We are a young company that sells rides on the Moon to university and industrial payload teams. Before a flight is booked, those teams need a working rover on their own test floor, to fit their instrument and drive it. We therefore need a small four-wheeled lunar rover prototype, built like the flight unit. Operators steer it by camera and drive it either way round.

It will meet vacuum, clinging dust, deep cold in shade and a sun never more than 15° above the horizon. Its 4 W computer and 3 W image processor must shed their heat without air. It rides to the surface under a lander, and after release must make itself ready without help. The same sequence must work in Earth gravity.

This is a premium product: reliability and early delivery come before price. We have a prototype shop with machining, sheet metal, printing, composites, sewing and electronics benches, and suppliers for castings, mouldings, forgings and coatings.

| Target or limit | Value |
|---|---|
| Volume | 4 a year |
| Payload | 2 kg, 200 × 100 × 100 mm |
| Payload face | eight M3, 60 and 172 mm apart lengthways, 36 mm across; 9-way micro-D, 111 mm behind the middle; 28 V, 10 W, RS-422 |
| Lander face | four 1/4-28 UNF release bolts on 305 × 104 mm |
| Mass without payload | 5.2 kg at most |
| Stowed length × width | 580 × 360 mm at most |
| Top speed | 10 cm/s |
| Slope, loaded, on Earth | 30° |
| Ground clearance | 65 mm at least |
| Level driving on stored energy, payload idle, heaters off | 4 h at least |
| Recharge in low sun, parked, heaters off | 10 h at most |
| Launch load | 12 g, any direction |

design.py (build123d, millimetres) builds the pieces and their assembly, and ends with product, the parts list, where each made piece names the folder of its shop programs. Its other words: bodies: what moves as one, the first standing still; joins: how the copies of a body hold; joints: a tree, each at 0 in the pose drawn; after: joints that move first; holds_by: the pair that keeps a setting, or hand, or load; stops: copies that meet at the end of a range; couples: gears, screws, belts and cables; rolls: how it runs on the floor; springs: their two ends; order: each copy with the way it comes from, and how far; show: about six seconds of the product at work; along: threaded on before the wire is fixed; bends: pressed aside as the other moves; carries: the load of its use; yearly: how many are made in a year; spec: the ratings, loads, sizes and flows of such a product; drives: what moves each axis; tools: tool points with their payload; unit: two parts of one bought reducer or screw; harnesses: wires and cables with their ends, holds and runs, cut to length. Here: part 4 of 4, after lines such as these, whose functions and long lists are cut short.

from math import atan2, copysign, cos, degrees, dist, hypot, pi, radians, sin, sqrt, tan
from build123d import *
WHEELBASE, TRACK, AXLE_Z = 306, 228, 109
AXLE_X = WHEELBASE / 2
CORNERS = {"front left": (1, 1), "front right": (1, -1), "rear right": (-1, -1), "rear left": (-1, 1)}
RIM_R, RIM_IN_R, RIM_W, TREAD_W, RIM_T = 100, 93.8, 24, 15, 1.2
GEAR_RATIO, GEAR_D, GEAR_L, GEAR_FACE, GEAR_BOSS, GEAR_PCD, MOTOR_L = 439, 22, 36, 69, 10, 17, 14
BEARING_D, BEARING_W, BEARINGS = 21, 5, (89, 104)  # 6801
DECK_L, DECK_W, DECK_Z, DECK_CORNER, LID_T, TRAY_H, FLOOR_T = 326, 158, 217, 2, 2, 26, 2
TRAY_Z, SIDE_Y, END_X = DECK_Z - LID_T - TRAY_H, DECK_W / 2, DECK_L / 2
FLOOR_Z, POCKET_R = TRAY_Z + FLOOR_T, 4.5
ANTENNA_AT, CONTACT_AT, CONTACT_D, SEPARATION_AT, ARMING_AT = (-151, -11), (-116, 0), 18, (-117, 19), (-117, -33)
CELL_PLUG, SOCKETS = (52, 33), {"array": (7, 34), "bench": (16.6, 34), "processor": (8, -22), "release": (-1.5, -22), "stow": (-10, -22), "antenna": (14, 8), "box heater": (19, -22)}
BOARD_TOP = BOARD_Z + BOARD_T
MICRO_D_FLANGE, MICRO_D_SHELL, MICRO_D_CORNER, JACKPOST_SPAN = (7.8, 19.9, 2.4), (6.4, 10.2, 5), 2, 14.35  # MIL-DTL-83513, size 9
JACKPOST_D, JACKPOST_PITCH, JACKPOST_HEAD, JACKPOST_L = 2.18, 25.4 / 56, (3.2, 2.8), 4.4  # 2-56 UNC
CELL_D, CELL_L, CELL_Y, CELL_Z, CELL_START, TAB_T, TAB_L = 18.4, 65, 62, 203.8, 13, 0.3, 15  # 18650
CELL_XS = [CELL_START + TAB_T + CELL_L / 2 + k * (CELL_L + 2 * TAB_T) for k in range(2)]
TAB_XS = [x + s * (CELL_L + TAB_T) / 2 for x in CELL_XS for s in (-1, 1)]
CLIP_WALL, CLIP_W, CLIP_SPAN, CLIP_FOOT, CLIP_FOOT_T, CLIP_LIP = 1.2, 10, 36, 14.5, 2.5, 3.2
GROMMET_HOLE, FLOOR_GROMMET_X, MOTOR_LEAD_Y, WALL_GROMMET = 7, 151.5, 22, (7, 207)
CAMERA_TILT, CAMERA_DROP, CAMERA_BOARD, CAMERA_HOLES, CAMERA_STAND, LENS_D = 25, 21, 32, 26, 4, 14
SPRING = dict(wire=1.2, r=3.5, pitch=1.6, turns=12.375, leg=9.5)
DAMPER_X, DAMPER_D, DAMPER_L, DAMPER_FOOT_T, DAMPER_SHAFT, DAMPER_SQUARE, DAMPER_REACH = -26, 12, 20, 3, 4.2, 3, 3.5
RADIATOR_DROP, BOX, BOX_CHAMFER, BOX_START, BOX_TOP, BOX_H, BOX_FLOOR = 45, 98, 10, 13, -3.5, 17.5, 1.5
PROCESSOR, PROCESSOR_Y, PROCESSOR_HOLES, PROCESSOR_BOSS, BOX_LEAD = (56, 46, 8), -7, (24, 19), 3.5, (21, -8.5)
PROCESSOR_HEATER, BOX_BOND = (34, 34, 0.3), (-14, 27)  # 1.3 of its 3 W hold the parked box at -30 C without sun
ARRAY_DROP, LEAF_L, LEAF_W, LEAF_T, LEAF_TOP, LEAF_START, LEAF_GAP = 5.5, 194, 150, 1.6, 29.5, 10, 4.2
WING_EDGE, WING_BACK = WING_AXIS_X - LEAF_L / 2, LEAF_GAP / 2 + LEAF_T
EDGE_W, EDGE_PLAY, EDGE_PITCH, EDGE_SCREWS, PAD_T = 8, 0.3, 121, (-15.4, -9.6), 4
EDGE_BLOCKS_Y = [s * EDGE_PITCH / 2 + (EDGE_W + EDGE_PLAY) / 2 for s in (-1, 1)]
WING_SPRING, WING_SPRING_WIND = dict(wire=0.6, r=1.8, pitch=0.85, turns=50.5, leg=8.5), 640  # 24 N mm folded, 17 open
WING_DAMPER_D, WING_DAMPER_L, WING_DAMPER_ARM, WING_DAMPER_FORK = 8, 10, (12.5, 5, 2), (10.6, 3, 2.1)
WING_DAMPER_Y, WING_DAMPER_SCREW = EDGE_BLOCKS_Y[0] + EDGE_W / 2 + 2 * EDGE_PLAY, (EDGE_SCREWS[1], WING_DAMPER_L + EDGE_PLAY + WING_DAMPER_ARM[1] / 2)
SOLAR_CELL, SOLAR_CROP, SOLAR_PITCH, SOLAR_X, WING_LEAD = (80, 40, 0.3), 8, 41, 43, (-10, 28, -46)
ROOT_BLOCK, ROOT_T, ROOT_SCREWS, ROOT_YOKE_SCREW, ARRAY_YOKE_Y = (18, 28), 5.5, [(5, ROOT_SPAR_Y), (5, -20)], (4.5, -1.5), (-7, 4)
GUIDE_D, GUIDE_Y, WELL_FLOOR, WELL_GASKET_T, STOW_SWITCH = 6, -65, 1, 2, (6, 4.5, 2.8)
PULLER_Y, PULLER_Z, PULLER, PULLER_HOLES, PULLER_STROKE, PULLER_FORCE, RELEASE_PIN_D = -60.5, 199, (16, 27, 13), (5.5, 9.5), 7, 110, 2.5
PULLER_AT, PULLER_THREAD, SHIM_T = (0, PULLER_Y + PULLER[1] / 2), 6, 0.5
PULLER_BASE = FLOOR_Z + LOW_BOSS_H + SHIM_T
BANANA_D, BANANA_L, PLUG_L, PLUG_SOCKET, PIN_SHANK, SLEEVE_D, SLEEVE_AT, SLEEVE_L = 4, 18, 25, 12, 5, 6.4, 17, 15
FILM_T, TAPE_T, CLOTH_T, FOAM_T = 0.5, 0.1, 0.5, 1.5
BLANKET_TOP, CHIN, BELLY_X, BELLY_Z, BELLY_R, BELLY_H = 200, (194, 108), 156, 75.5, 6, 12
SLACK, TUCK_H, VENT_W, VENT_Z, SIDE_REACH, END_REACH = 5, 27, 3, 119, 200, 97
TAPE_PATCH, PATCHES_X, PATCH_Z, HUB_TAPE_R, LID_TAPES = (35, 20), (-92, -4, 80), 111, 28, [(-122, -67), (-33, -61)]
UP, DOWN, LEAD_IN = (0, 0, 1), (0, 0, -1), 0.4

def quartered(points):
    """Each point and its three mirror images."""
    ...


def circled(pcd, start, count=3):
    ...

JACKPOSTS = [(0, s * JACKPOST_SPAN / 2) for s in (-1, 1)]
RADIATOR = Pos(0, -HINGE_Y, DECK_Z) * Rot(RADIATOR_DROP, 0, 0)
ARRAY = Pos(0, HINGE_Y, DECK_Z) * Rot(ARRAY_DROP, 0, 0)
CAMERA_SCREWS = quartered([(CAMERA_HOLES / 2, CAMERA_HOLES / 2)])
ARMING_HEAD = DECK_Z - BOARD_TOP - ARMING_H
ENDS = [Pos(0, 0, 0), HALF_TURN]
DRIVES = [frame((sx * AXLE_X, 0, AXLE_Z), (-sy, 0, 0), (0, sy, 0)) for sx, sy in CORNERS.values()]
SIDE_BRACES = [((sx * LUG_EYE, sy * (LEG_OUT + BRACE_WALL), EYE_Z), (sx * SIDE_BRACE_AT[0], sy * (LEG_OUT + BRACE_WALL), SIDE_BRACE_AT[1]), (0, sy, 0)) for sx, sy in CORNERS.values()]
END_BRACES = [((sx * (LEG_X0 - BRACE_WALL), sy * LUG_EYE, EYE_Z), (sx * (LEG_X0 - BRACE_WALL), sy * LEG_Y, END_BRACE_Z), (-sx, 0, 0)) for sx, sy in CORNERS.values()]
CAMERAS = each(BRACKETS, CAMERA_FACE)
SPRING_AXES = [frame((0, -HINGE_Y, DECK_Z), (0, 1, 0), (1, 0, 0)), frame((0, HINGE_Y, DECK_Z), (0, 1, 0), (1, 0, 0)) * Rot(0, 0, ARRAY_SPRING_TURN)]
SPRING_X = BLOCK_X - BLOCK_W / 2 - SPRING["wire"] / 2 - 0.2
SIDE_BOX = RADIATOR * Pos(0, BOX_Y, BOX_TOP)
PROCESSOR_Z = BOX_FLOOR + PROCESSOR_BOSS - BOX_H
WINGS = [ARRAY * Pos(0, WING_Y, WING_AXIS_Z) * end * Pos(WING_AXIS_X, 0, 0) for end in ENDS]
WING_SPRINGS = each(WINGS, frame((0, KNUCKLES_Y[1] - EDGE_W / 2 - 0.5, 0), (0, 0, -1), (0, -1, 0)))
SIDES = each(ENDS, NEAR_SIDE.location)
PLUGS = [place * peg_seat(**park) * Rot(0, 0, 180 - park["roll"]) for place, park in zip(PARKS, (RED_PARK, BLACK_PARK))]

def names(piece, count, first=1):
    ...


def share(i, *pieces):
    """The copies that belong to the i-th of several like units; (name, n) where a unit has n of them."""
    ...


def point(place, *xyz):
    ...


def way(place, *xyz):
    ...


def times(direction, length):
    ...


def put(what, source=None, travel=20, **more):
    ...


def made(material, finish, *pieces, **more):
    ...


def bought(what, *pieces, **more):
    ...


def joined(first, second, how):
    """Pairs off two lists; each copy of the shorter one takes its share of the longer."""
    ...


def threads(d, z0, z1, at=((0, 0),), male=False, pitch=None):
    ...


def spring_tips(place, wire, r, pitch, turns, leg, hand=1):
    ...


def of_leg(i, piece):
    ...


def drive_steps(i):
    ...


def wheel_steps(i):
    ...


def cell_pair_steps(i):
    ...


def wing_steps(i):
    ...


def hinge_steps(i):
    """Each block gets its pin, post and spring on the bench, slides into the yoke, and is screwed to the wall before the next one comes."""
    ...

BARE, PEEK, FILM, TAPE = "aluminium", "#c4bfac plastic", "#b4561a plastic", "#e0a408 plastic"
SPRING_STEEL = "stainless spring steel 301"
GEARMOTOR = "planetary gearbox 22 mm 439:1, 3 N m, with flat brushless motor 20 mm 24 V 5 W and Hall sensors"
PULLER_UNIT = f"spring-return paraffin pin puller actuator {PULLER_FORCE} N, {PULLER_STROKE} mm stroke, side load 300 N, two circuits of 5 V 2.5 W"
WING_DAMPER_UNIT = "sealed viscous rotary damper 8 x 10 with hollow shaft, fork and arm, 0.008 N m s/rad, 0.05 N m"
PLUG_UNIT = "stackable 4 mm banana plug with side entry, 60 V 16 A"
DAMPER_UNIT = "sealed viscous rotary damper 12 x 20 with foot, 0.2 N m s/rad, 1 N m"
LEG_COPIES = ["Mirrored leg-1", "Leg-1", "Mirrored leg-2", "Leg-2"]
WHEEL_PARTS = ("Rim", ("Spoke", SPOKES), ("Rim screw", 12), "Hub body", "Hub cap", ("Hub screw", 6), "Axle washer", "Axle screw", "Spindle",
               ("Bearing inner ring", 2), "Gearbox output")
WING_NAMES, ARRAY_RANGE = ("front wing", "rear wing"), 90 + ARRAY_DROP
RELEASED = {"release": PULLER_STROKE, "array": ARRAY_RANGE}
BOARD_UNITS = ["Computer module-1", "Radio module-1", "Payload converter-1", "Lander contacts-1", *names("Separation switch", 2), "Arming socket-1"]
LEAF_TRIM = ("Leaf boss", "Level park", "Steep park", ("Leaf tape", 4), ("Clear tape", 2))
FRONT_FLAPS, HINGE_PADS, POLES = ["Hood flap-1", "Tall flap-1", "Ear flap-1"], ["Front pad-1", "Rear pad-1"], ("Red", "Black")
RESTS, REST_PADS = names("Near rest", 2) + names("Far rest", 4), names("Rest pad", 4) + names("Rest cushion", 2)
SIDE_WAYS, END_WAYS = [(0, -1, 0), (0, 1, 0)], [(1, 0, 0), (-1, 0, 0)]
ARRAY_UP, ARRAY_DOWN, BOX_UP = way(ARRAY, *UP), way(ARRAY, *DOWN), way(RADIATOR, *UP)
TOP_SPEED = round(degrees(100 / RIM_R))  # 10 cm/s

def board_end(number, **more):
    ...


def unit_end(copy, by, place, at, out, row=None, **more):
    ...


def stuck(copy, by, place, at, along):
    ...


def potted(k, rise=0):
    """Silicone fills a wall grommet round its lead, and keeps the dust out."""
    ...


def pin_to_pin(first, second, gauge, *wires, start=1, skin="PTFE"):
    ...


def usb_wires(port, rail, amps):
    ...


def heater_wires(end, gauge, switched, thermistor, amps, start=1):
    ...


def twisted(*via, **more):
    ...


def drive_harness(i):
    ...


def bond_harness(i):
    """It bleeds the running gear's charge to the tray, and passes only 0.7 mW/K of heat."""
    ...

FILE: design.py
def cell_harness(i):
    """Each end of a pair has two wires and two 3 A contacts."""
    (corner, (sx, sy)), tabs, tag = list(CORNERS.items())[i], ("inner", "middle", "outer"), CORNER_TAGS[i]
    at = lambda x, y, z: [sx * x, sy * y, z]
    rising = tabs if sx * sy > 0 else tabs[::-1]
    return {
        "name": f"Cells {corner}", "after": f"@cell pair {i + 1}",
        "ends": {"board": board_end(1 + i, keyed="each lead reaches only its own socket"),
                 **{tab: unit_end(share(i, ("Cell tab", 4))[k], "solder", ROVER, at(TAB_XS[k] + s * TAB_T / 2, CELL_Y - TAB_L + 2, CELL_Z), at(s, -0.3, 0), UP, pitch=1.2)
                    for tab, k, s in zip(tabs, (0, 1, 3), (1, -1, -1))},
                 **{f"{cell.lower()} heater": unit_end(f"Cell heater-{i + 1 + 4 * k}", "lead", ROVER, at(CELL_XS[k], CELL_Y - 8.2, CELL_Z + 4.8), at(0, -1, 0), (1, 0, 0), pitch=1)
                    for k, cell in enumerate(CELL_TAGS)}},
        "holds": {"fork": {"at": at(CELL_PLUG[0], 44, 209), "along": [1, 0, 0]},
                  "stake": stuck(f"Cell clip-{i + 5}", "glue", ROVER, at(CELL_XS[1] - CLIP_SPAN / 2, CELL_Y - 12, CELL_Z + 1), (1, 0, 0))},
        "runs": [["board", 18, at(CELL_PLUG[0] - 3, 37, 211), "fork", 43, at(78, 45, 208), "stake", 53, at(120, 47, 203), "outer"], ["fork", 40, "inner"], ["fork", 28, "middle"],
                 ["fork", 15, "inner heater"], ["stake", 26, at(106, 46, 208), "outer heater"]],
        "wires": [wire for k, (tab, colour, amps, count) in enumerate(zip(rising, ("black", "yellow", "red"), (PACK_AMPS / 2, 0.05, PACK_AMPS / 2), (2, 1, 2)))
                  for wire in pin_to_pin("board", tab, 24, *[(f"B{FIRST_CELLS[i] + k}", colour, amps)] * count, start=1 + 2 * k)]
        + [wire for k, cell in enumerate(CELL_TAGS) for wire in heater_wires(f"{cell.lower()} heater", 28, f"HEAT_{cell}", f"NTC_{cell}_{tag}", 0.04, 7 + 4 * k)]}


def camera_harness(i):
    at = lambda *xyz: point(ENDS[i], *xyz)
    return {
        "name": f"Camera {i + 1}", "after": f"Bracket screw-{2 * i + 1}",
        "ends": {"board": board_end(9 + i, fitted_in_place=True), "unit": unit_end(f"Camera-{i + 1}", "PicoBlade 4", CAMERAS[i], (5, 0, -CAMERA_STAND - 4.6), DOWN, (0, 1, 0))},
        "runs": [twisted("board", 80, at(147, 0, 198), at(FLOOR_GROMMET_X, 0, 190), at(148, 3, 181), at(142, 11, 172), at(132, 11, 169), at(131, 2, 171), "unit")],
        "wires": usb_wires(i + 1, "+5V_SENSORS", 0.16)}


def wing_harness(i):
    """It makes half a turn round the hinge pin, and unwinds as the wing opens."""
    x, on_wing, on_leaf = WING_LEAD
    taps = [("TAP9", "TAP6"), ("TAP6", "TAP3")][i]
    return {
        "name": WING_NAMES[i].capitalize(), "after": f"Wing pin-{i + 1}",
        "ends": {"wing": {"board": f"Wing leaf-{i + 1}", "ref": "J1"}, "leaf": {"board": "Middle leaf-1", "ref": f"J{i + 1}"}},
        "holds": {"under": stuck(f"Wing leaf-{i + 1}", "glue", WINGS[i], (x + 1, on_wing - 14, -WING_BACK - 0.8), (0.5, -1, 0)),
                  "over": stuck("Middle leaf-1", "glue", WINGS[i], (x + 1, on_leaf + 14, WING_BACK + 0.8), (0.5, 1, 0))},
        "runs": [["wing", 17, point(WINGS[i], x, on_wing - 4, -8), "under", 58, point(WINGS[i], 4, (on_wing + on_leaf) / 2, 0), "over",
                  17, point(WINGS[i], x, on_leaf + 4, 8), "leaf"]],
        "wires": pin_to_pin("wing", "leaf", 30, (f"WING_PLUS>{taps[0]}", "black", 0.43), (f"WING_MINUS>{taps[1]}", "black", 0.43))}


def bench_harness():
    """It is long enough to reach a bench supply, and is stowed in one turn round the rover. Its loops over the deck must let the array open; the rear one's length is to be settled in the opening test."""
    on_blanket = lambda copy, x, z, out, *along: stuck(copy, "tape", SIDES[int(copy[-1]) - 1], (x, z, out + FILM_T + LEAD_R), along)
    on_leaf = lambda x, y, *along: stuck("Middle leaf-1", "tape", ARRAY, (x, y, LEAF_TOP + LEAD_R), (*along, 0))
    on_belly = lambda x, y, *along: stuck("Belly sheet-1", "tape", ROVER, (x, y, BELLY_Z - CLOTH_T - LEAD_R), (*along, 0))
    holds = {"under hinge": on_blanket("Side blanket-2", -40, 193, 0, 1, 0, 0), "under block": on_blanket("Rear tape-2", -105, 193, 0, 1, 0, 0),
             "far edge": on_blanket("Rear tape-2", -130, 211, 0, -0.3, 1, 0),
             "block": stuck("Edge block-2", "tape", WINGS[0], (1, EDGE_BLOCKS_Y[1], WING_BACK + PAD_T + 2 + LEAD_R), (1, 0, 0)),
             "free edge": on_leaf(48, -144, 1, 0), "root": on_leaf(17, -18, 0, 1),
             "far bulge": on_blanket("Side blanket-2", -20, 154, 14.3, 0, 1, -0.1), "far side": on_blanket("Side blanket-2", -25, PATCH_Z, SLACK, 0, 1, 0),
             **{f"belly {k + 1}": on_belly(20 - 14 * k, 66 - 33 * k, 14, 33) for k in range(5)},  # flat all the way across, for the ground clearance
             "near side": on_blanket("Side blanket-1", -72.5, PATCH_Z, SLACK, 0, 1, 0), "near bulge": on_blanket("Side blanket-1", -74, 160, 14.2, -0.3, 1, -0.1),
             "near top": on_blanket("Rear tape-1", -114, 194, 0, -1, 0.4, 0), "near edge": stuck("Lid-1", "tape", ROVER, (-137, -SIDE_Y - 0.7, DECK_Z + LEAD_R), (0.7, 1, 1.8)),
             "corner": on_leaf(-72, -15, 1, -0.6), "back": on_leaf(-34, -68, 1, -1.5), "turn": on_leaf(24, -44, 1, 0)}
    return {
        "name": "Bench lead", "after": "@cell pair 4",
        "ends": {"board": board_end(20, fitted_in_place=True),
                 **{pole.lower(): unit_end(f"{pole} plug-1", "solder", place, (SLEEVE_L, 0, SLEEVE_AT), (1, 0, 0), after="Black plug-1") for pole, place in zip(POLES, PLUGS)}},
        "holds": {"wall": potted(1, -1.3), **{name: {**hold, "after": "Black plug-1"} for name, hold in holds.items()}, "fork": {"at": [12, -6, 271], "along": [-0.4, -1, 0.2]}},
        "runs": [twisted("board", 55, [14, 41, 211], [9, 50, 207], [7, 62, 205], "wall", 50, [11, 88, 203], [22, 85, 195], "under hinge", 66, "under block", 35, [123, 82, 199], "far edge",
                         78, [134, 82, 226], [138, 82, 236], [128, 68, 247], "block"),
                 twisted("block", 222, [97, 55, 259], [104, 48, 269], [123, 36, 283], [137, 22, 296], [135, 6, 299], [119, -6, 293], [101, -20, 278], [82, -32, 262], [74, -44, 247], "free edge",
                         156, [33, -58, 239], [22, -52, 250], [21, -34, 256], [14, -10, 262], [18, 30, 254], "root", dressed=True),
                 twisted("root", 128, [17, 92, 244], [18, 102, 225], [19, 99, 190], "far bulge", 48, [22, 95, 132], "far side"),
                 twisted("far side", 53, [26, 86.5, 93], [27, 83.5, 83], [26, 80.8, 76.2], [23.5, 74.5, 73.4], "belly 1", 36, "belly 2", 36, "belly 3", 36, "belly 4", 36, "belly 5",
                         65, [-39.5, -74.5, 73.4], [-43, -80.8, 76.2], [-48, -83.5, 83], [-62, -87, 93], "near side", 51, [-72, -94, 137], "near bulge",
                         58, [-80, -96, 171], [-98, -83, 187], "near top", 39, [-133, -85, 203], "near edge", dressed=True),
                 twisted("near edge", 222, [-132, -55, 242], [-127, -20, 251], [-122, 25, 254], [-114, 66, 257], [-97, 78, 254], "corner", 68, "back"),
                 twisted("back", 137, [-21, -12, 244], [-18, -18, 257], [-12, -15, 269], [-6, -5, 273], [0, 15, 262], [10, 34, 250], "turn", 71, [38, 38, 252], [24, 12, 264], "fork", dressed=True),
                 ["fork", 48, [2, -28, 272], "red"], ["fork", 36, "black"]],
        "wires": [*pin_to_pin("board", "red", 24, ("BENCH_POWER", "red", 0.8), skin="silicone"),
                  *pin_to_pin("board", "black", 24, ("GND", "black", 0.8), start=2, skin="silicone")]}


ROVER, CORNER_TAGS, FIRST_CELLS = Pos(0, 0, 0), ("FL", "FR", "RR", "RL"), (2, 4, 6, 0)
CELL_TAGS, PACK_AMPS, PULLER_TOP = ("INNER", "OUTER"), 2.9, PULLER_BASE + PULLER[2]
LEAD_R = 1.5

# Rails
#   SOLAR        twelve cells in series, 36 V, 0.43 A: "Front wing", "Rear wing", "Array" to J11, and by a diode to the charger
#   LANDER_POWER 28 V from the contact block, 0.8 A, 1.5 A fuse, and by a diode to the charger
#   BENCH_POWER  28 V from a bench supply between field runs, 0.8 A: "Bench lead" to J20, 1.5 A fuse, and by a diode to the charger, so that its parked pins are dead
#   +28V         eight cells in series, 28.8 V, 2.9 A with every load on at 24 V: "Cells" to J1-4 (6 A on two contacts), 4 A fuse, 5 A arming plug
#                The charger gives it 33 V and 0.7 A at most, and 14 W from the array at its peak-power point
#   +28V_DRIVE   from +28V, 1.1 A, 1.5 A fuse; off while a separation switch is pressed or the watchdog resets the controller, which is the rover's stop
#   +28V_HEAT    from +28V, 0.55 A, 1 A fuse
#   +5V          step-down converter, 2.8 of its 3.5 A: by a switch +5V_COMPUTER, by a switch and a 1 A fuse each +5V_SENSORS (cameras, Hall sensors)
#                and +5V_PROCESSOR, by a 1 A fuse +5V_PULLER
#   +3V3         regulator, 0.5 A: controller, inertial sensor, line drivers, and by a switch the radio
#   PAYLOAD_28V  converter module, 0.5 A, to the payload socket
# All switches rest off. Parked, the rover takes 0.7 W beside its heaters, and the array fills the cells in 8 hours
# Start: for some seconds after the arming plug goes in, a start path feeds the controller, which has the monitor connect the cells.
#   A trip leaves the cells cut off, until array or lander starts the controller through the charger
# Bonding: GND meets the tray at one board screw; "Bond" ties each leg to the tray, and "Box heater" the radiator box to GND
# Loads and sensors
#   Wheel motors   a DRV8313 each, 0.35 A a phase; Hall sensors and thermistor to the controller, heater on a low-side switch of its own: "Drive" to J5-8
#   Cell heaters   one on each cell, with thermostat and thermistor; a low-side switch for the inner four and one for the outer; taps to the cell monitor: "Cells" to J1-4
#   Cameras and image processor   USB ports of the computer: "Camera" to J9-10, "Radiator" to J12
#   Processor heater   low-side switch, 0.11 A, and thermistor to the controller, which also heats while parked: "Box heater" to J19
#   Pin puller     two circuits, used in turn, each with a low-side switch behind the same stop, 0.5 A: "Release" to J13; "Stow switch" to J14
#   Antenna        radio module: "Antenna" to J15
HARNESSES = [
    *[harness(i) for harness, count in ((drive_harness, 4), (bond_harness, 4), (cell_harness, 4), (camera_harness, 2), (wing_harness, 2)) for i in range(count)],
    {"name": "Release", "after": "Board screw-1",
     "ends": {"board": board_end(13, keyed="a red housing"), "puller": unit_end("Pin puller-1", "lead", ROVER, (-2, -38, PULLER_TOP), UP, (1, 0, 0), pitch=1.25)},
     "runs": [["board", 22, [-1.5, -31, 212], "puller"]],
     "wires": pin_to_pin("board", "puller", 28, ("+5V_PULLER", "red", 0.5), ("PULL_A", "blue", 0.5), ("PULL_B", "green", 0.5))},
    {"name": "Stow switch", "after": "Board screw-1",
     "ends": {"board": board_end(14, keyed="a white housing"), "switch": unit_end("Stow switch-1", "solder", ROVER, (-STOW_SWITCH[0] / 2, GUIDE_Y, FLOOR_Z + 1.6), (-1, 0, 0), (0, 1, 0), pitch=2)},
     "runs": [["board", 57, [-10, -31, 210], [-10.5, -50, 201], [-10, -61, 194], "switch"]],
     "wires": pin_to_pin("board", "switch", 30, ("STOWED", "white", 0.001), ("GND", "black", 0.001))},
    {"name": "Antenna", "after": "Board screw-1",
     "ends": {"board": board_end(15, exit=[0, 1, 0]), "stub": unit_end("Antenna-1", "lead", ROVER, (*ANTENNA_AT, DECK_Z - 9), DOWN)},
     "holds": {"stake": stuck("Computer module-1", "tape", ROVER, (-32, 14, BOARD_TOP + 6.2), (1, 0, 0))},
     "runs": [["board", 55, [10, 18, 205], [-10, 17, 205], "stake", 145, [-62, 22, 208], [-88, 4, 208], [-116, -12, 208], [-140, -11, 201], "stub"]],
     "cables": [{"kind": "coax", "d": 1.13, "from": "board", "to": "stub"}]},
    {"name": "Radiator", "after": "@cell pair 4",
     "ends": {"board": board_end(12, fitted_in_place=True),
              "unit": unit_end("Image processor-1", "PicoBlade 4", SIDE_BOX, (14, PROCESSOR_Y + PROCESSOR[1] / 2, BOX_LEAD[1]), (0, 1, 0), (1, 0, 0), after="Hinge pin-2", fitted_in_place=True)},
     "holds": {"wall": potted(0, 1)},
     "runs": [twisted("board", 60, [8, -31, 211], [6, -50, PULLER_TOP + 4], "wall", 119, [14, -85, 211], [30, -86, 218], [42, -86, 214], [38, -85, 205], [26, -84, 203],
                      point(SIDE_BOX, BOX_LEAD[0], BOX / 2 - 1, BOX_LEAD[1]), point(SIDE_BOX, 18, 36, BOX_LEAD[1]), "unit")],
     "wires": usb_wires(3, "+5V_PROCESSOR", 0.6)},
    {"name": "Box heater", "after": "@cell pair 4",
     "ends": {"board": board_end(19, fitted_in_place=True),
              "heater": unit_end("Processor heater-1", "solder", SIDE_BOX, (0, PROCESSOR_Y + PROCESSOR_HEATER[1] / 2, PROCESSOR_Z + PROCESSOR[2] + 0.6), (0, 1, 0), (1, 0, 0),
                                 pitch=1.5, after="Hinge pin-2"),
              "bond": unit_end("Radiator box-1", "ring M2.5", SIDE_BOX, (*BOX_BOND, PROCESSOR_Z), (1, 0, 0), UP, after="Hinge pin-2", fitted_in_place=True)},
     "holds": {"wall": potted(0, -1),
               "box": {**stuck("Box grommet-1", "glue", SIDE_BOX, (BOX_LEAD[0] - 1, BOX / 2 - 1, BOX_LEAD[1] + 1), (0, 1, 0)), "after": "Hinge pin-2"}},
     "runs": [["board", 61, [17, -31, 210], [11, -50, PULLER_TOP + 3], "wall", 85, [14, -85, 208], [28, -86, 215], [38, -86, 213], [35, -85, 207], [25, -85, 205], "box",
               50, point(SIDE_BOX, 10, 33, -4), "heater"], ["box", 36, point(SIDE_BOX, 12, 32, -11), "bond"]],
     "wires": heater_wires("heater", 30, "HEAT_BOX", "NTC_BOX", 0.11) + pin_to_pin("board", "bond", 30, ("GND", "white", 0.001), start=5)},
    {"name": "Array", "after": "@cell pair 4",
     "ends": {"board": board_end(11, fitted_in_place=True), "leaf": {"board": "Middle leaf-1", "ref": "J3", "after": "Hinge pin-4"}},
     "holds": {"tie": {"tie": "Array yoke-1", "at": point(ARRAY, 34, ARRAY_YOKE_Y[1] + 1.4, 13), "along": way(ARRAY, -39, 0, 17)},
               "stake": stuck("Middle leaf-1", "tape", ARRAY, (30, -14, LEAF_TOP + 1.6), (0, 1, 0)), "wall": potted(1, 1.2)},
     "runs": [twisted("board", 50, [7, 42, 211], [7, 62, 209], "wall", 92, [16, 94, 208], [40, 104, 210], [54, 106, 222], [48, 95, 226], "tie",
                      52, [22, 91, 237], [24, 86, 249], "stake", 36, [32, 60, 248], [39, 57, 254], "leaf")],
     "wires": pin_to_pin("board", "leaf", 24, *[("SOLAR", "red", 0.22)] * 2, *[("GND", "black", 0.22)] * 2)},
    bench_harness(),
]

product = {
    "name": "Four-wheeled lunar payload rover",
    "yearly": 4,
    "pieces": {
        **made("aluminium 7075-T6", BARE, "Rim", "Outrigger"),
        **made("aluminium 6061-T6", BARE, "Tray", "Lid", "Lander cone", "Lander cup", "Leg", "Mirrored leg", "Drive housing", "Motor cover", "Cross bar",
               "Seal retainer", "Heat block", "Latch well", "Hinge block", "Radiator yoke", "Radiator box", "Array yoke"),
        **made("aluminium 6061-T4", BARE, "Side brace", "End brace"),
        **made("aluminium 5052-H32", BARE, "Camera bracket"),
        **made("aluminium 5052-H32", "#b4bcdc paint", "Radiator plate"),
        **made("PPSU", PEEK, "Spoke", "Hub body", "Hub cap", "Brace lug", "Latch seat", "Root block", "Keeper arm", "Keeper roller", "Edge block", "Wing knuckle",
               "Wing cam", "Wing shoe", "Radiator rest", "Leaf boss"),  # PEEK
        **made("PPSU", "black plastic", "Near rest", "Far rest"),
        **made("stainless steel 304", "stainless steel", "Root spar", "Edge spar", "Puller shim"),
        **made("titanium grade 2", "titanium", "Spindle"),  # Ti-6Al-4V
        **made("stainless steel 420", "stainless steel", "Hinge pin"),
        **made("stainless steel 303", "stainless steel", "Roller pin", "Follower pin", "Latch post"),
        **made(SPRING_STEEL, "stainless steel", "Wing pin"),  # hard-drawn, as its free span lies open to a hand
        **made(SPRING_STEEL, "blackened steel", "Right hand spring", "Left hand spring", "Wing spring", flexible=True),
        **made("phenolic laminate", "#8a9460 plastic", "Thermal washer", "Leg bush"),
        **made("PA12", "white plastic", "Cell clip"),
        **made("PA12", "#a87428 plastic", "Level park", "Steep park"),
        **made("steel DC01", "nickel", "Cell tab"),
        **made("FR4", "green paint", "Main board"),
        **made("FR4", "#cfc9b8 paint", "Middle leaf"),
        **made("FR4", "black paint", "Wing leaf"),
        **made("fabric", FILM, "Side blanket", "End blanket", "Floor blanket"),  # multilayer insulation
        **made("PET", FILM, "Box blanket", flexible=True),
        **made("PET", TAPE, "Box band", "Plate tape", "Front tape", "Rear tape", "Deck tape", "Tape patch", "Pad tape", "Block tape", "Hood flap", "Tall flap", "Ear flap",
               "Antenna wrap", flexible=True),
        **made("PET", "#ecdc90 plastic", "Leaf tape", flexible=True),
        **made("PET", "#d8d4d0 plastic", "Clear tape", flexible=True),
        **made("PET", "#c8d0dc plastic", "Foil patch", flexible=True),
        **made("fabric", "#a8946a fabric", "Belly sheet", "Hem band"),  # coated aramid cloth
        **made("foam", "#e0a0d4 foam", "Front pad", "Rear pad", "Deck pad"),
        **made("foam", "grey foam", "Cover gasket", "Well gasket", "Lead seal", "Rest cushion"),  # silicone sponge
        **made("silicone", "grey rubber", "Stop buffer", "Deck gasket", "Wing snubber", "Rest pad"),
        **bought("ISO10642 M2x6", "Lid screw", "Gearbox screw", "Heat block screw"),
        **bought("ISO10642 M2x8", "Leaf screw", "Wing screw"),
        **bought("ISO10642 M2x10", "Root screw"),
        **bought("ISO10642 M2.5x10", "Block screw", "Yoke screw", "Rest screw", "Puller screw"),
        **bought("ISO10642 M3x12", "Latch screw"),
        **bought("ISO4762 M2x5", "Camera screw"),
        **bought("ISO4762 M2x6", "Rim screw", "Cam screw", "Shoe screw"),
        **bought("ISO4762 M2.5x6", "Plate screw", "Flange screw"),
        **bought("ISO4762 M2.5x12", "Post screw"),
        **bought("ISO4762 M2.5x25", "Hub screw"),
        **bought("ISO4762 M3x8", "Outrigger screw"),
        **bought("ISO4762 M4x8", "Axle screw"),
        **bought("ISO7380 M2.5x5", "Bonding screw"),
        **bought("ISO7380 M2.5x6", "Clip screw", "Board screw", "Bracket screw", "Processor screw"),
        **bought("ISO7380 M2.5x8", "Housing screw", "Cover screw", "Damper screw"),
        **bought("ISO7380 M3x8", "Brace screw"),
        **bought("ISO7380 M3x12", "Leg screw", "Lug screw"),
        **bought("ISO7380 M3x16", "Cross bar screw", "Well screw"),
        **bought("ISO7045 M2x8", "Edge screw"),
        **bought("ISO7045 M2x4", "Wing damper screw"),
        **bought("large washer ISO 7093, 4.3 x 12 x 1", "Axle washer", material="stainless steel 304", grams=0.8),
        **bought("ISO4032 M2", "Leaf nut", "Wing nut"),
        **bought("ISO4035 M6", "Antenna nut"),
        **bought("coiled spring pin ISO 8750, 2 x 8", "Block post", "Yoke post", material=SPRING_STEEL, grams=0.1),
        **bought("DIN6799 1.9", "Wing clip", "Roller clip"),
        **bought("DIN6799 1.5", "Follower clip"),
        **bought("BEARING 6801", "Bearing inner ring", "Bearing outer ring"),  # stainless, shielded, with vacuum grease
        **bought("lithium-ion cell 18650, 3.6 V 3.5 Ah, in a nickel-plated steel can", "Cell", material="steel DC01", grams=47, finish="#3cb44a paint"),
        **bought(GEARMOTOR, "Gearbox case", grams=62, threads=threads(2, 0, -4.5, circled(GEAR_PCD, 90))),
        **bought(GEARMOTOR, "Gearbox output", grams=32),
        **bought(GEARMOTOR, "Sun pinion", grams=0.6),
        **bought(GEARMOTOR, "Motor stator", finish="blackened steel", grams=14),
        **bought(GEARMOTOR, "Motor rotor", grams=8),
        **bought("wave spring 20.8 x 18, strip 0.3, free height 1.4, 30 N at 0.7", "Wave spring", material=SPRING_STEEL, grams=0.2, flexible=True),
        **bought("circlip DIN 472 21 x 1", "Circlip", material=SPRING_STEEL, grams=0.9, flexible=True),
        **bought("spring-loaded PTFE lip seal 12 x 18 x 3.5", "Lip seal", material="PTFE", finish="white plastic", grams=0.7),
        **bought("felt sealing ring 11 x 18 x 2", "Felt ring", material="felt", finish="grey felt", grams=0.1),
        **bought("polymer plain bearing bush 3 x 4.5 x 8", "Hinge bush", material="PTFE", finish="black plastic", grams=0.1),
        **bought("silicone grommet for a 7 mm hole in 2 mm", "Grommet", material="silicone", finish="black rubber", grams=0.2),
        **bought("silicone grommet for a 7 mm hole in 2.5 mm", "Box grommet", material="silicone", finish="black rubber", grams=0.2),
        **bought("polyimide foil heater 28 V 1 W with 10k thermistor, 20 x 77", "Drive heater", material="PET", finish=TAPE, grams=0.7, flexible=True),
        **bought("polyimide foil heater 28 V 1 W with 10k thermistor and 45 C thermostat, 22 x 22", "Cell heater", material="PET", finish=TAPE, grams=0.6, flexible=True),
        **bought("polyimide foil heater 28 V 3 W with 10k thermistor, 45 C thermostat and solder tabs, 34 x 34", "Processor heater", material="PET", finish=TAPE, grams=1, flexible=True),
        **bought("computer module 5 V 4 W, 32 GB", "Computer module", finish="dark grey plastic", grams=48),
        **bought("thermal gap pad 20 x 20 x 2", "Gap pad", material="silicone", finish="grey rubber", grams=2.4),
        **bought("802.11n radio module 3.3 V 1 W", "Radio module", grams=14),
        **bought("DC/DC converter module 18-75 V to 28 V 15 W", "Payload converter", grams=20),
        **bought("19-pad target connector, board mount", "Lander contacts", finish="brass", grams=7),
        **bought("plunger switch 30 V 1 A, normally closed, board mount", "Separation switch", finish="black plastic", grams=2),
        **bought("arming socket 2-pole 5 A, board mount", "Arming socket", finish="black plastic", grams=2),
        **bought("arming plug 2-pole 5 A", "Arming plug", finish="green plastic", grams=2, threads=threads(3, ARMING_HEAD, 1)),
        **bought("micro-D socket 9-way MIL-DTL-83513, surface mount", "Payload socket", grams=3, threads=threads(JACKPOST_D, 0, MICRO_D_FLANGE[2], JACKPOSTS, pitch=JACKPOST_PITCH)),
        **bought("micro-D jackpost 2-56 for a 2 mm panel", "Jackpost", grams=0.2, threads=threads(JACKPOST_D, 0, -JACKPOST_L, male=True, pitch=JACKPOST_PITCH)),
        **bought("5-megapixel USB camera module 5 V 0.8 W with M12 lens", "Camera", finish="black plastic", grams=17, threads=threads(2, 0, -CAMERA_STAND - 1, CAMERA_SCREWS)),
        **bought("2.4 GHz stub antenna, M6 stud, with coax lead", "Antenna", finish=TAPE, grams=8, threads=threads(6, 0, -9, male=True, pitch=1)),
        **bought(PULLER_UNIT, "Pin puller", grams=32, threads=threads(2.5, 0, PULLER_THREAD, quartered([PULLER_HOLES]))),
        **bought(PULLER_UNIT, "Release pin", grams=1.5),
        **bought(DAMPER_UNIT, "Damper case", finish="aluminium", grams=7),
        **bought(DAMPER_UNIT, "Damper rotor", grams=8),
        **bought(WING_DAMPER_UNIT, "Wing damper case", finish="black paint", grams=0.8),
        **bought(WING_DAMPER_UNIT, "Wing damper rotor", finish="black paint", grams=1.1, threads=threads(2, -LEAF_GAP / 2, WING_DAMPER_ARM[2] - LEAF_GAP / 2, [WING_DAMPER_SCREW])),
        **bought("sealed detector switch 5 V 10 mA, 6 x 4.5, 2 mm travel", "Stow switch", finish="black plastic", grams=0.3),
        **bought("image processor module 5 V 3 W", "Image processor", finish="dark grey plastic", grams=38),
        **bought("covered four-junction solar cell 80 x 40 with two silver solder tabs, 3 V 0.43 A", "Solar cell", material="glass", finish="#141c48 paint", grams=3.5),
        **bought(f"{PLUG_UNIT}, red", "Red plug", finish="#c0202a plastic", grams=3),
        **bought(f"{PLUG_UNIT}, red", "Red plug pin", finish="nickel", grams=2),
        **bought(f"{PLUG_UNIT}, black", "Black plug", finish="black plastic", grams=3),
        **bought(f"{PLUG_UNIT}, black", "Black plug pin", finish="nickel", grams=2),
    },
    "bodies": {
        "body": ["Tray-1"],
        **{f"{c} wheel": share(i, *WHEEL_PARTS) for i, c in enumerate(CORNERS)},
        **{f"{c} rotor": share(i, "Motor rotor", "Sun pinion") for i, c in enumerate(CORNERS)},
        "release pin": ["Release pin-1"],
        "radiator": share(0, "Radiator yoke", "Radiator box", ("Flange screw", 3), "Image processor", ("Processor screw", 4), "Radiator plate", ("Plate screw", 8),
                          "Box grommet", "Box band", "Box blanket", ("Plate tape", 6), ("Yoke post", 2), ("Hinge bush", 2), "Processor heater") + ["Bonding screw-9"],
        "array": share(0, "Array yoke", "Root block", ("Yoke screw", 2), "Middle leaf", "Keeper arm", "Roller pin", ("Keeper roller", 2), "Latch post", "Latch screw",
                       ("Roller clip", 2), ("Edge block", 4), ("Root screw", 4), ("Leaf screw", 2), ("Edge screw", 8), ("Leaf nut", 10), ("Wing pin", 2), ("Wing clip", 4),
                       ("Wing spring", 2), ("Wing snubber", 2), "Damper rotor", ("Wing damper case", 2), "Root spar", "Edge spar", *LEAF_TRIM,
                       ("Solar cell", 6), ("Foil patch", 2), "Red plug", "Red plug pin", "Black plug", "Black plug pin") + share(1, ("Yoke post", 2), ("Hinge bush", 2)),
        **{w: share(i, "Wing leaf", ("Wing knuckle", 2), ("Wing screw", 4), ("Wing nut", 4), "Wing shoe", "Shoe screw", "Follower pin", "Follower clip",
                    "Wing damper rotor", "Wing damper screw") + names("Solar cell", 3, 7 + 3 * i) + RESTS[i::2] for i, w in enumerate(WING_NAMES)},
    },
    # Screws in metal are set with vacuum-grade thread locker; those in polymer, and the nuts, are staked with epoxy. Neither is listed as a join
    "joins": [
        *joined(names("Bearing inner ring", 8), names("Spindle", 4), "press"),
        *joined(names("Lip seal", 4), names("Drive housing", 4), "press"),
        *joined(names("Circlip", 4), names("Drive housing", 4), "snap"),
        *joined(names("Cover gasket", 4), names("Motor stator", 4), "glue"),
        *joined(names("Drive heater", 4), names("Motor cover", 4), "glue"),
        *[j for how in ("glue", "snap") for j in joined(names("Cell", 8), names("Cell clip", 8), how)],  # a pair comes out with its two clips
        *joined(names("Cell tab", 16), [f"Cell-{i + n}" for i in range(4) for n in (1, 5)], "weld"),
        *[[*share(i, ("Cell tab", 4))[1:3], "solder"] for i in range(4)],
        *[[bush, leg, "glue"] for i, leg in enumerate(LEG_COPIES) for bush in of_leg(i, "Leg bush")],
        *joined(names("Cell heater", 8), names("Cell", 8), "glue"), ["Processor heater-1", "Image processor-1", "glue"],
        *joined([*BOARD_UNITS, "Payload socket-1"], ["Main board-1"], "solder"),
        ["Arming plug-1", "Arming socket-1", "press"],  # its sprung contacts hold it
        ["Stow switch-1", "Tray-1", "glue"], ["Latch seat-1", "Lid-1", "glue"],
        ["Stop buffer-1", "Tray-1", "glue"], ["Gap pad-1", "Computer module-1", "glue"],  # silicone adhesive
        ["Deck gasket-1", "Lid-1", "glue"], ["Well gasket-1", "Latch well-1", "glue"], *joined(names("Lead seal", 4), ["Tray-1"], "glue"),
        *joined(names("Hinge pin", 4), names("Hinge block", 4), "press"),
        *joined(names("Block post", 4), names("Hinge block", 4), "press"),
        *joined(names("Yoke post", 4), ["Radiator yoke-1", "Array yoke-1"], "press"),
        *joined(names("Hinge bush", 4), ["Radiator yoke-1", "Array yoke-1"], "press"),
        *joined(["Box band-1", "Box blanket-1"], ["Radiator box-1"], "glue"),
        *joined(names("Plate tape", 6), ["Radiator plate-1"], "glue"),
        *joined(names("Roller clip", 2) + names("Wing clip", 4), ["Roller pin-1", *names("Wing pin", 2)], "snap"),
        *joined(share(0, ("Foil patch", 2), ("Wing snubber", 2), *LEAF_TRIM), ["Middle leaf-1"], "glue"),
        *[j for how in ("glue", "solder") for j in joined(names("Solar cell", 12), ["Middle leaf-1"] * 2 + names("Wing leaf", 2), how)],  # its back is glued, its tabs are soldered
        *joined(names("Follower clip", 2), names("Follower pin", 2), "snap"),
        *joined(["Root spar-1", "Edge spar-1"], ["Middle leaf-1"], "glue"),
        *joined(RESTS, names("Wing leaf", 2) * 3, "glue"),
        *joined(REST_PADS, ["Lid-1"], "glue"),  # silicone adhesive
        ["Red plug-1", "Level park-1", "press"], ["Black plug-1", "Steep park-1", "press"],  # pushed on and drawn off by hand
        *joined(names("Side blanket", 2) + names("End blanket", 2), ["Tray-1"], "glue"),  # transfer tape
        *[[side, end, "sew"] for side in names("Side blanket", 2) for end in names("End blanket", 2)],
        *joined(["Floor blanket-1", *names("Hem band", 2)], ["Belly sheet-1"], "sew"),
        *joined(names("Side blanket", 2), ["Belly sheet-1"], "glue"),  # transfer tape in the hems, peeled to reach the payload
        *joined(FRONT_FLAPS, ["End blanket-1"], "glue"), ["Hood flap-2", "End blanket-2", "glue"],
        ["Block tape-1", "Hinge block-1", "glue"], ["Antenna wrap-1", "Antenna-1", "glue"], ["Antenna wrap-2", "Antenna wrap-1", "glue"],
        *[j for tape, n in (("Front tape", 2), ("Rear tape", 2), ("Tape patch", 6)) for j in joined(names(tape, n), names("Side blanket", 2), "glue")],
        *joined(HINGE_PADS, names("Hinge block", 2), "glue"),
        *joined(names("Pad tape", 2), HINGE_PADS, "glue"),
        *joined(["Deck pad-1", *names("Tape patch", 2, 7)], ["Lid-1"], "glue"), ["Deck tape-1", "Deck pad-1", "glue"],
    ],
    "joints": [
        *[{"name": f"{c} {part}", "type": "hinge", "on": "body", "moves": f"{c} {part}", "at": point(d, 0, 0, station), "axis": [0, 1, 0]}
          for part, station in (("wheel", BEARINGS[1]), ("rotor", GEAR_FACE - GEAR_L - 5)) for c, d in zip(CORNERS, DRIVES)],
        {"name": "release", "type": "slide", "on": "body", "moves": "release pin", "at": [0, PULLER_Y, PULLER_Z], "axis": [0, 1, 0], "range": [0, PULLER_STROKE]},
        {"name": "array", "type": "hinge", "on": "body", "moves": "array", "at": point(ARRAY, 0, 0, 0), "axis": [-1, 0, 0], "range": [0, ARRAY_RANGE],
         "after": {"release": PULLER_STROKE}, "holds_by": ["Release pin-1", "Latch post-1"]},
        {"name": "radiator", "type": "hinge", "on": "body", "moves": "radiator", "at": point(RADIATOR, 0, 0, 0), "axis": [-1, 0, 0], "range": [0, RADIATOR_DROP],
         "after": RELEASED, "holds_by": ["Keeper arm-1", "Radiator yoke-1"]},
        # The cam keeps the wings folded for the first 92.5 degrees of the array's lift
        *[{"name": w, "type": "hinge", "on": "array", "moves": w, "at": point(place, 0, 0, 0), "axis": way(place, 0, -1, 0), "range": [0, 180],
           "after": RELEASED, "holds_by": ["Wing cam-1", f"Follower pin-{i + 1}"]} for i, (w, place) in enumerate(zip(WING_NAMES, WINGS))],
    ],
    "stops": [
        {"joint": "array", "at": ARRAY_RANGE, "between": ["Array yoke-1", "Tray-1"]},
        {"joint": "radiator", "at": 0, "between": ["Radiator box-1", "Radiator rest-1"]},
        {"joint": "radiator", "at": RADIATOR_DROP, "between": ["Radiator yoke-1", "Stop buffer-1"]},
        *[{"joint": w, "at": 180, "between": [f"Wing leaf-{i + 1}", f"Edge block-{2 * i + 1}"]} for i, w in enumerate(WING_NAMES)],
        *[{"joint": "release", "at": at, "between": ["Release pin-1", "Pin puller-1"]} for at in (0, PULLER_STROKE)],
    ],
    "couples": [{"follows": f"{c} rotor", "drive": f"{c} wheel", "ratio": GEAR_RATIO, "between": share(i, "Sun pinion", "Gearbox output"), "unit": True}
                for i, c in enumerate(CORNERS)],
    # 7.5 mN m x 439 x 0.6 is 2 N m; the drivers limit the lasting torque to 1.6; the loaded rover needs 1.5 at a rear wheel on 30 degrees on Earth
    "drives": [*[{"joint": f"{c} wheel", "by": share(i, "Motor stator", "Motor rotor"), "rated": 1.6, "peak": 2, "speed": TOP_SPEED, "brake": False} for i, c in enumerate(CORNERS)],
               {"joint": "release", "by": ["Pin puller-1", "Release pin-1"], "rated": PULLER_FORCE, "peak": PULLER_FORCE, "speed": 0.1, "brake": False}],

    "springs": [
        *[{"copy": f"{name}-{i + 1}", "from": ["body", tips[0]], "to": [body, tips[1]]} for i, body in enumerate(("radiator", "array"))
          for name, hand in (("Right hand spring", 1), ("Left hand spring", -1)) for tips in [spring_tips(SPRING_AXES[i] * Pos(0, 0, -hand * SPRING_X), **SPRING, hand=hand)]],
        # A wing spring is captive on its pin, and the friction of its legs keeps its place; it unwinds from 640 to 460 degrees as the wing opens
        *[{"copy": f"Wing spring-{i + 1}", "from": [w, tips[0]], "to": ["array", tips[1]]} for i, w in enumerate(WING_NAMES) for tips in [spring_tips(WING_SPRINGS[i], **WING_SPRING)]],
    ],
    "bends": [list(pair) for pair in zip(names("Wing snubber", 2) + REST_PADS, names("Wing leaf", 2) + RESTS)],
    "rolls": {"along": [1, 0, 0], "wheels": [[f"{c} wheel", f"Rim-{i + 1}"] for i, c in enumerate(CORNERS)]},
    "tools": [{"on": "Tray-1", "at": [0, 0, TRAY_Z], "payload_kg": 2}],
    "carries": [{"on": ["Tray-1"], "newtons": 20}],
    "harnesses": HARNESSES,
    "order": [
        put("Tray-1"), put(names("Grommet", 2), DOWN), *[put(f"Grommet-{3 + k}", w) for k, w in enumerate(SIDE_WAYS)],
        put(names("Brace lug", 4), DOWN), put(names("Lug screw", 6), UP, 40), put("Stow switch-1", UP, 30), put("Latch well-1", UP, 30), put(names("Well screw", 2), UP, 45),
        *[step for i in range(4) for step in (*drive_steps(i), put(f"@drive {i + 1}", DOWN), put(of_leg(i, "Thermal washer"), UP, 30), put(of_leg(i, "Leg screw"), UP, 40))],
        *[put(f"Bonding screw-{i + 1}", way(d, *DOWN), 12) for i, d in enumerate(DRIVES)], put(names("Bonding screw", 4, 5), DOWN, 12),
        *[put(f"Cross bar-{k + 1}", w, 30) for k, w in enumerate(END_WAYS)],
        *[put(f"Cross bar screw-{i + 1}", way(d, *UP)) for i, d in enumerate(DRIVES)],
        *[step for k, (name, (_, _, w)) in enumerate(zip(names("Side brace", 4) + names("End brace", 4), SIDE_BRACES + END_BRACES))
          for step in (put(name, w, 10), put(share(k, ("Brace screw", 2)), w, 12))],
        put(names("Cell clip", 8), UP, 30), put(names("Clip screw", 8), UP, 30),
        put("Puller shim-1", UP, 30), put(["Pin puller-1", "Release pin-1"], path=[[0, 9, 0], [0, 0, 30]]), put(names("Puller screw", 4), DOWN),
        {"group": "main board", "steps": [put("Main board-1"), put(BOARD_UNITS, UP), put("Payload socket-1", DOWN)]},
        put("@main board", UP, 35), put(names("Jackpost", 2), DOWN), put(names("Board screw", 12), UP, 30), put(names("Lead seal", 4), DOWN, 4),
        *[step for k, w in enumerate(END_WAYS) for step in (
            {"group": f"camera {k + 1}", "steps": [put(share(k, "Camera bracket")), put(share(k, "Camera"), way(CAMERAS[k], *DOWN), 25),
                                                   put(share(k, ("Camera screw", 4)), way(CAMERAS[k], *UP))]},
            put(f"@camera {k + 1}", w, 40), put(share(k, ("Bracket screw", 2)), w))],
        *[step for i in range(4) for step in cell_pair_steps(i)],
        {"group": "radiator", "steps": [
            put("Radiator box-1"), put("Image processor-1", BOX_UP, 40), put([*names("Processor screw", 4), "Processor heater-1", "Bonding screw-9"], BOX_UP, 40),
            put("Box grommet-1", way(RADIATOR, 0, 1, 0)), put("Box blanket-1", way(RADIATOR, *DOWN)), put("Box band-1", way(RADIATOR, *DOWN), 25),
            put("Radiator yoke-1", way(RADIATOR, 0, 1, 0)), put(names("Flange screw", 3), way(RADIATOR, 0, -1, 0)),
            *[put([f"Hinge bush-{k + 1}", f"Yoke post-{k + 1}"], w) for k, w in enumerate(END_WAYS)]]},
        *[put(f"Side blanket-{k + 1}", w, 55) for k, w in enumerate(SIDE_WAYS)],
        *[put(share(k, "Front tape", "Rear tape", ("Tape patch", 3)), w, 55) for k, w in enumerate(SIDE_WAYS)],
        put(["Gap pad-1", "Stop buffer-1", "Well gasket-1"], UP), put("Radiator rest-1", SIDE_WAYS[0]), put(names("Rest screw", 2), SIDE_WAYS[0]),
        {"group": "lid", "steps": [put("Lid-1"), put(["Latch seat-1", "Antenna-1", "Wing cam-1", *REST_PADS], UP),
                                   put(["Antenna nut-1", "Heat block-1", "Deck gasket-1", *names("Cam screw", 2)], DOWN), put(names("Heat block screw", 2), UP)]},
        put("@lid", UP, 20), put(names("Lid screw", 16), UP), put(names("Lander cone", 2) + names("Lander cup", 2), UP), put(names("Post screw", 4), UP, 35),
        put("Arming plug-1", UP),
        *[put(f"End blanket-{k + 1}", w, 45) for k, w in enumerate(END_WAYS)],
        put(FRONT_FLAPS, END_WAYS[0]), put("Hood flap-2", END_WAYS[1]), *[put(wrap, UP) for wrap in names("Antenna wrap", 2)],
        {"group": "belly", "steps": [put("Belly sheet-1"), put("Floor blanket-1", UP, 50), *[put(share(k, "Hem band"), w) for k, w in enumerate(SIDE_WAYS)]]}, put("@belly", DOWN, 50),
        *[step for i in range(4) for step in wheel_steps(i)],
        put("@radiator", BOX_UP, 70), *hinge_steps(0),
        *[put(what, path=[times(BOX_UP, 9), times(way(RADIATOR, 0, -1, 1), 40)]) for what in ("Radiator plate-1", names("Plate screw", 8))], put(names("Plate tape", 6), BOX_UP),
        put("Block tape-1", UP), put(HINGE_PADS, SIDE_WAYS[0], 8), put(names("Pad tape", 2), SIDE_WAYS[0], 8), put("Deck pad-1", UP), put([*names("Tape patch", 2, 7), "Deck tape-1"], UP),
        wing_steps(0), wing_steps(1),
        {"group": "array", "steps": [
            put("Middle leaf-1"), put(share(0, ("Solar cell", 6), ("Wing snubber", 2), "Root spar", "Edge spar"), ARRAY_DOWN),
            put(share(0, ("Foil patch", 2), ("Edge block", 4), "Root block", "Keeper arm", *LEAF_TRIM), ARRAY_UP),
            put(share(0, ("Root screw", 4), ("Leaf screw", 2), ("Edge screw", 8)), ARRAY_UP), put(names("Leaf nut", 10), ARRAY_DOWN),
            put("Latch post-1", ARRAY_DOWN), put("Latch screw-1", ARRAY_UP),
            put("Roller pin-1", END_WAYS[0]), *[put(f"Keeper roller-{k + 1}", w) for k, w in enumerate(END_WAYS)], put(names("Roller clip", 2), ARRAY_UP),
            put("Array yoke-1", ARRAY_DOWN), put(names("Yoke screw", 2), ARRAY_UP),
            *[step for k, w in enumerate(END_WAYS) for step in (
                put([f"Hinge bush-{k + 3}", f"Yoke post-{k + 3}"], w, 12), put(f"@wing {k + 1}", ARRAY_DOWN, 12), put(share(k, "Wing spring"), w),
                put(share(k, "Wing pin"), way(ARRAY, 0, -1, 0), LEAF_W), put(share(k, ("Wing clip", 2)), w))]]},
        put("@array", ARRAY_UP, 40, aside={"Release pin-1": [0, PULLER_STROKE, 0]}), *hinge_steps(1),
        *[put([f"{pole} plug-1", f"{pole} plug pin-1"], way(place, *UP)) for pole, place in zip(POLES, PLUGS)],
        put(["Damper case-1", "Damper rotor-1"], path=[[DAMPER_REACH + 2, 0, 0], [0, 30, 0]]), put(names("Damper screw", 2), SIDE_WAYS[1]),
        put(names("Outrigger", 4), UP), *[put(share(i, "Outrigger screw"), path=[[0, sy * 17, 0], [sx * 130, 0, -6]]) for i, (sx, sy) in enumerate(CORNERS.values())],
    ],
    "show": [
        {"move": {"roll": 210}, "seconds": 1.8, "steady": True},
        {"move": {"release": PULLER_STROKE}, "seconds": 0.3},
        {"move": {"array": ARRAY_RANGE}, "seconds": 1.5},
        {"move": {"radiator": RADIATOR_DROP, **{w: 180 for w in WING_NAMES}}, "seconds": 1.2},
        {"move": {"roll": 440}, "seconds": 2.5, "steady": True},
    ],
    "spec": {"grams": 4600, "size": [520, None, None], "volts": 28.8, "watts": 20,  # driving on the level, heaters off
             "hot": dict.fromkeys(share(0, ("Drive heater", 4), ("Cell heater", 8), "Processor heater"), 30),  # the controller switches them off there, by their thermistors
             "mates": [[post, "1/4-28"] for post in names("Lander cone", 2) + names("Lander cup", 2)],
             # Peak torque, and the side force on a wheel while the loaded rover turns on two of them
             "loads": [{"joint": "front right wheel", "newton_metres": 2}, {"on": "Rim-2", "newtons": 30, "way": [0, 1, 0], "at": [AXLE_X, -TRACK / 2, AXLE_Z - RIM_R]}]},
}
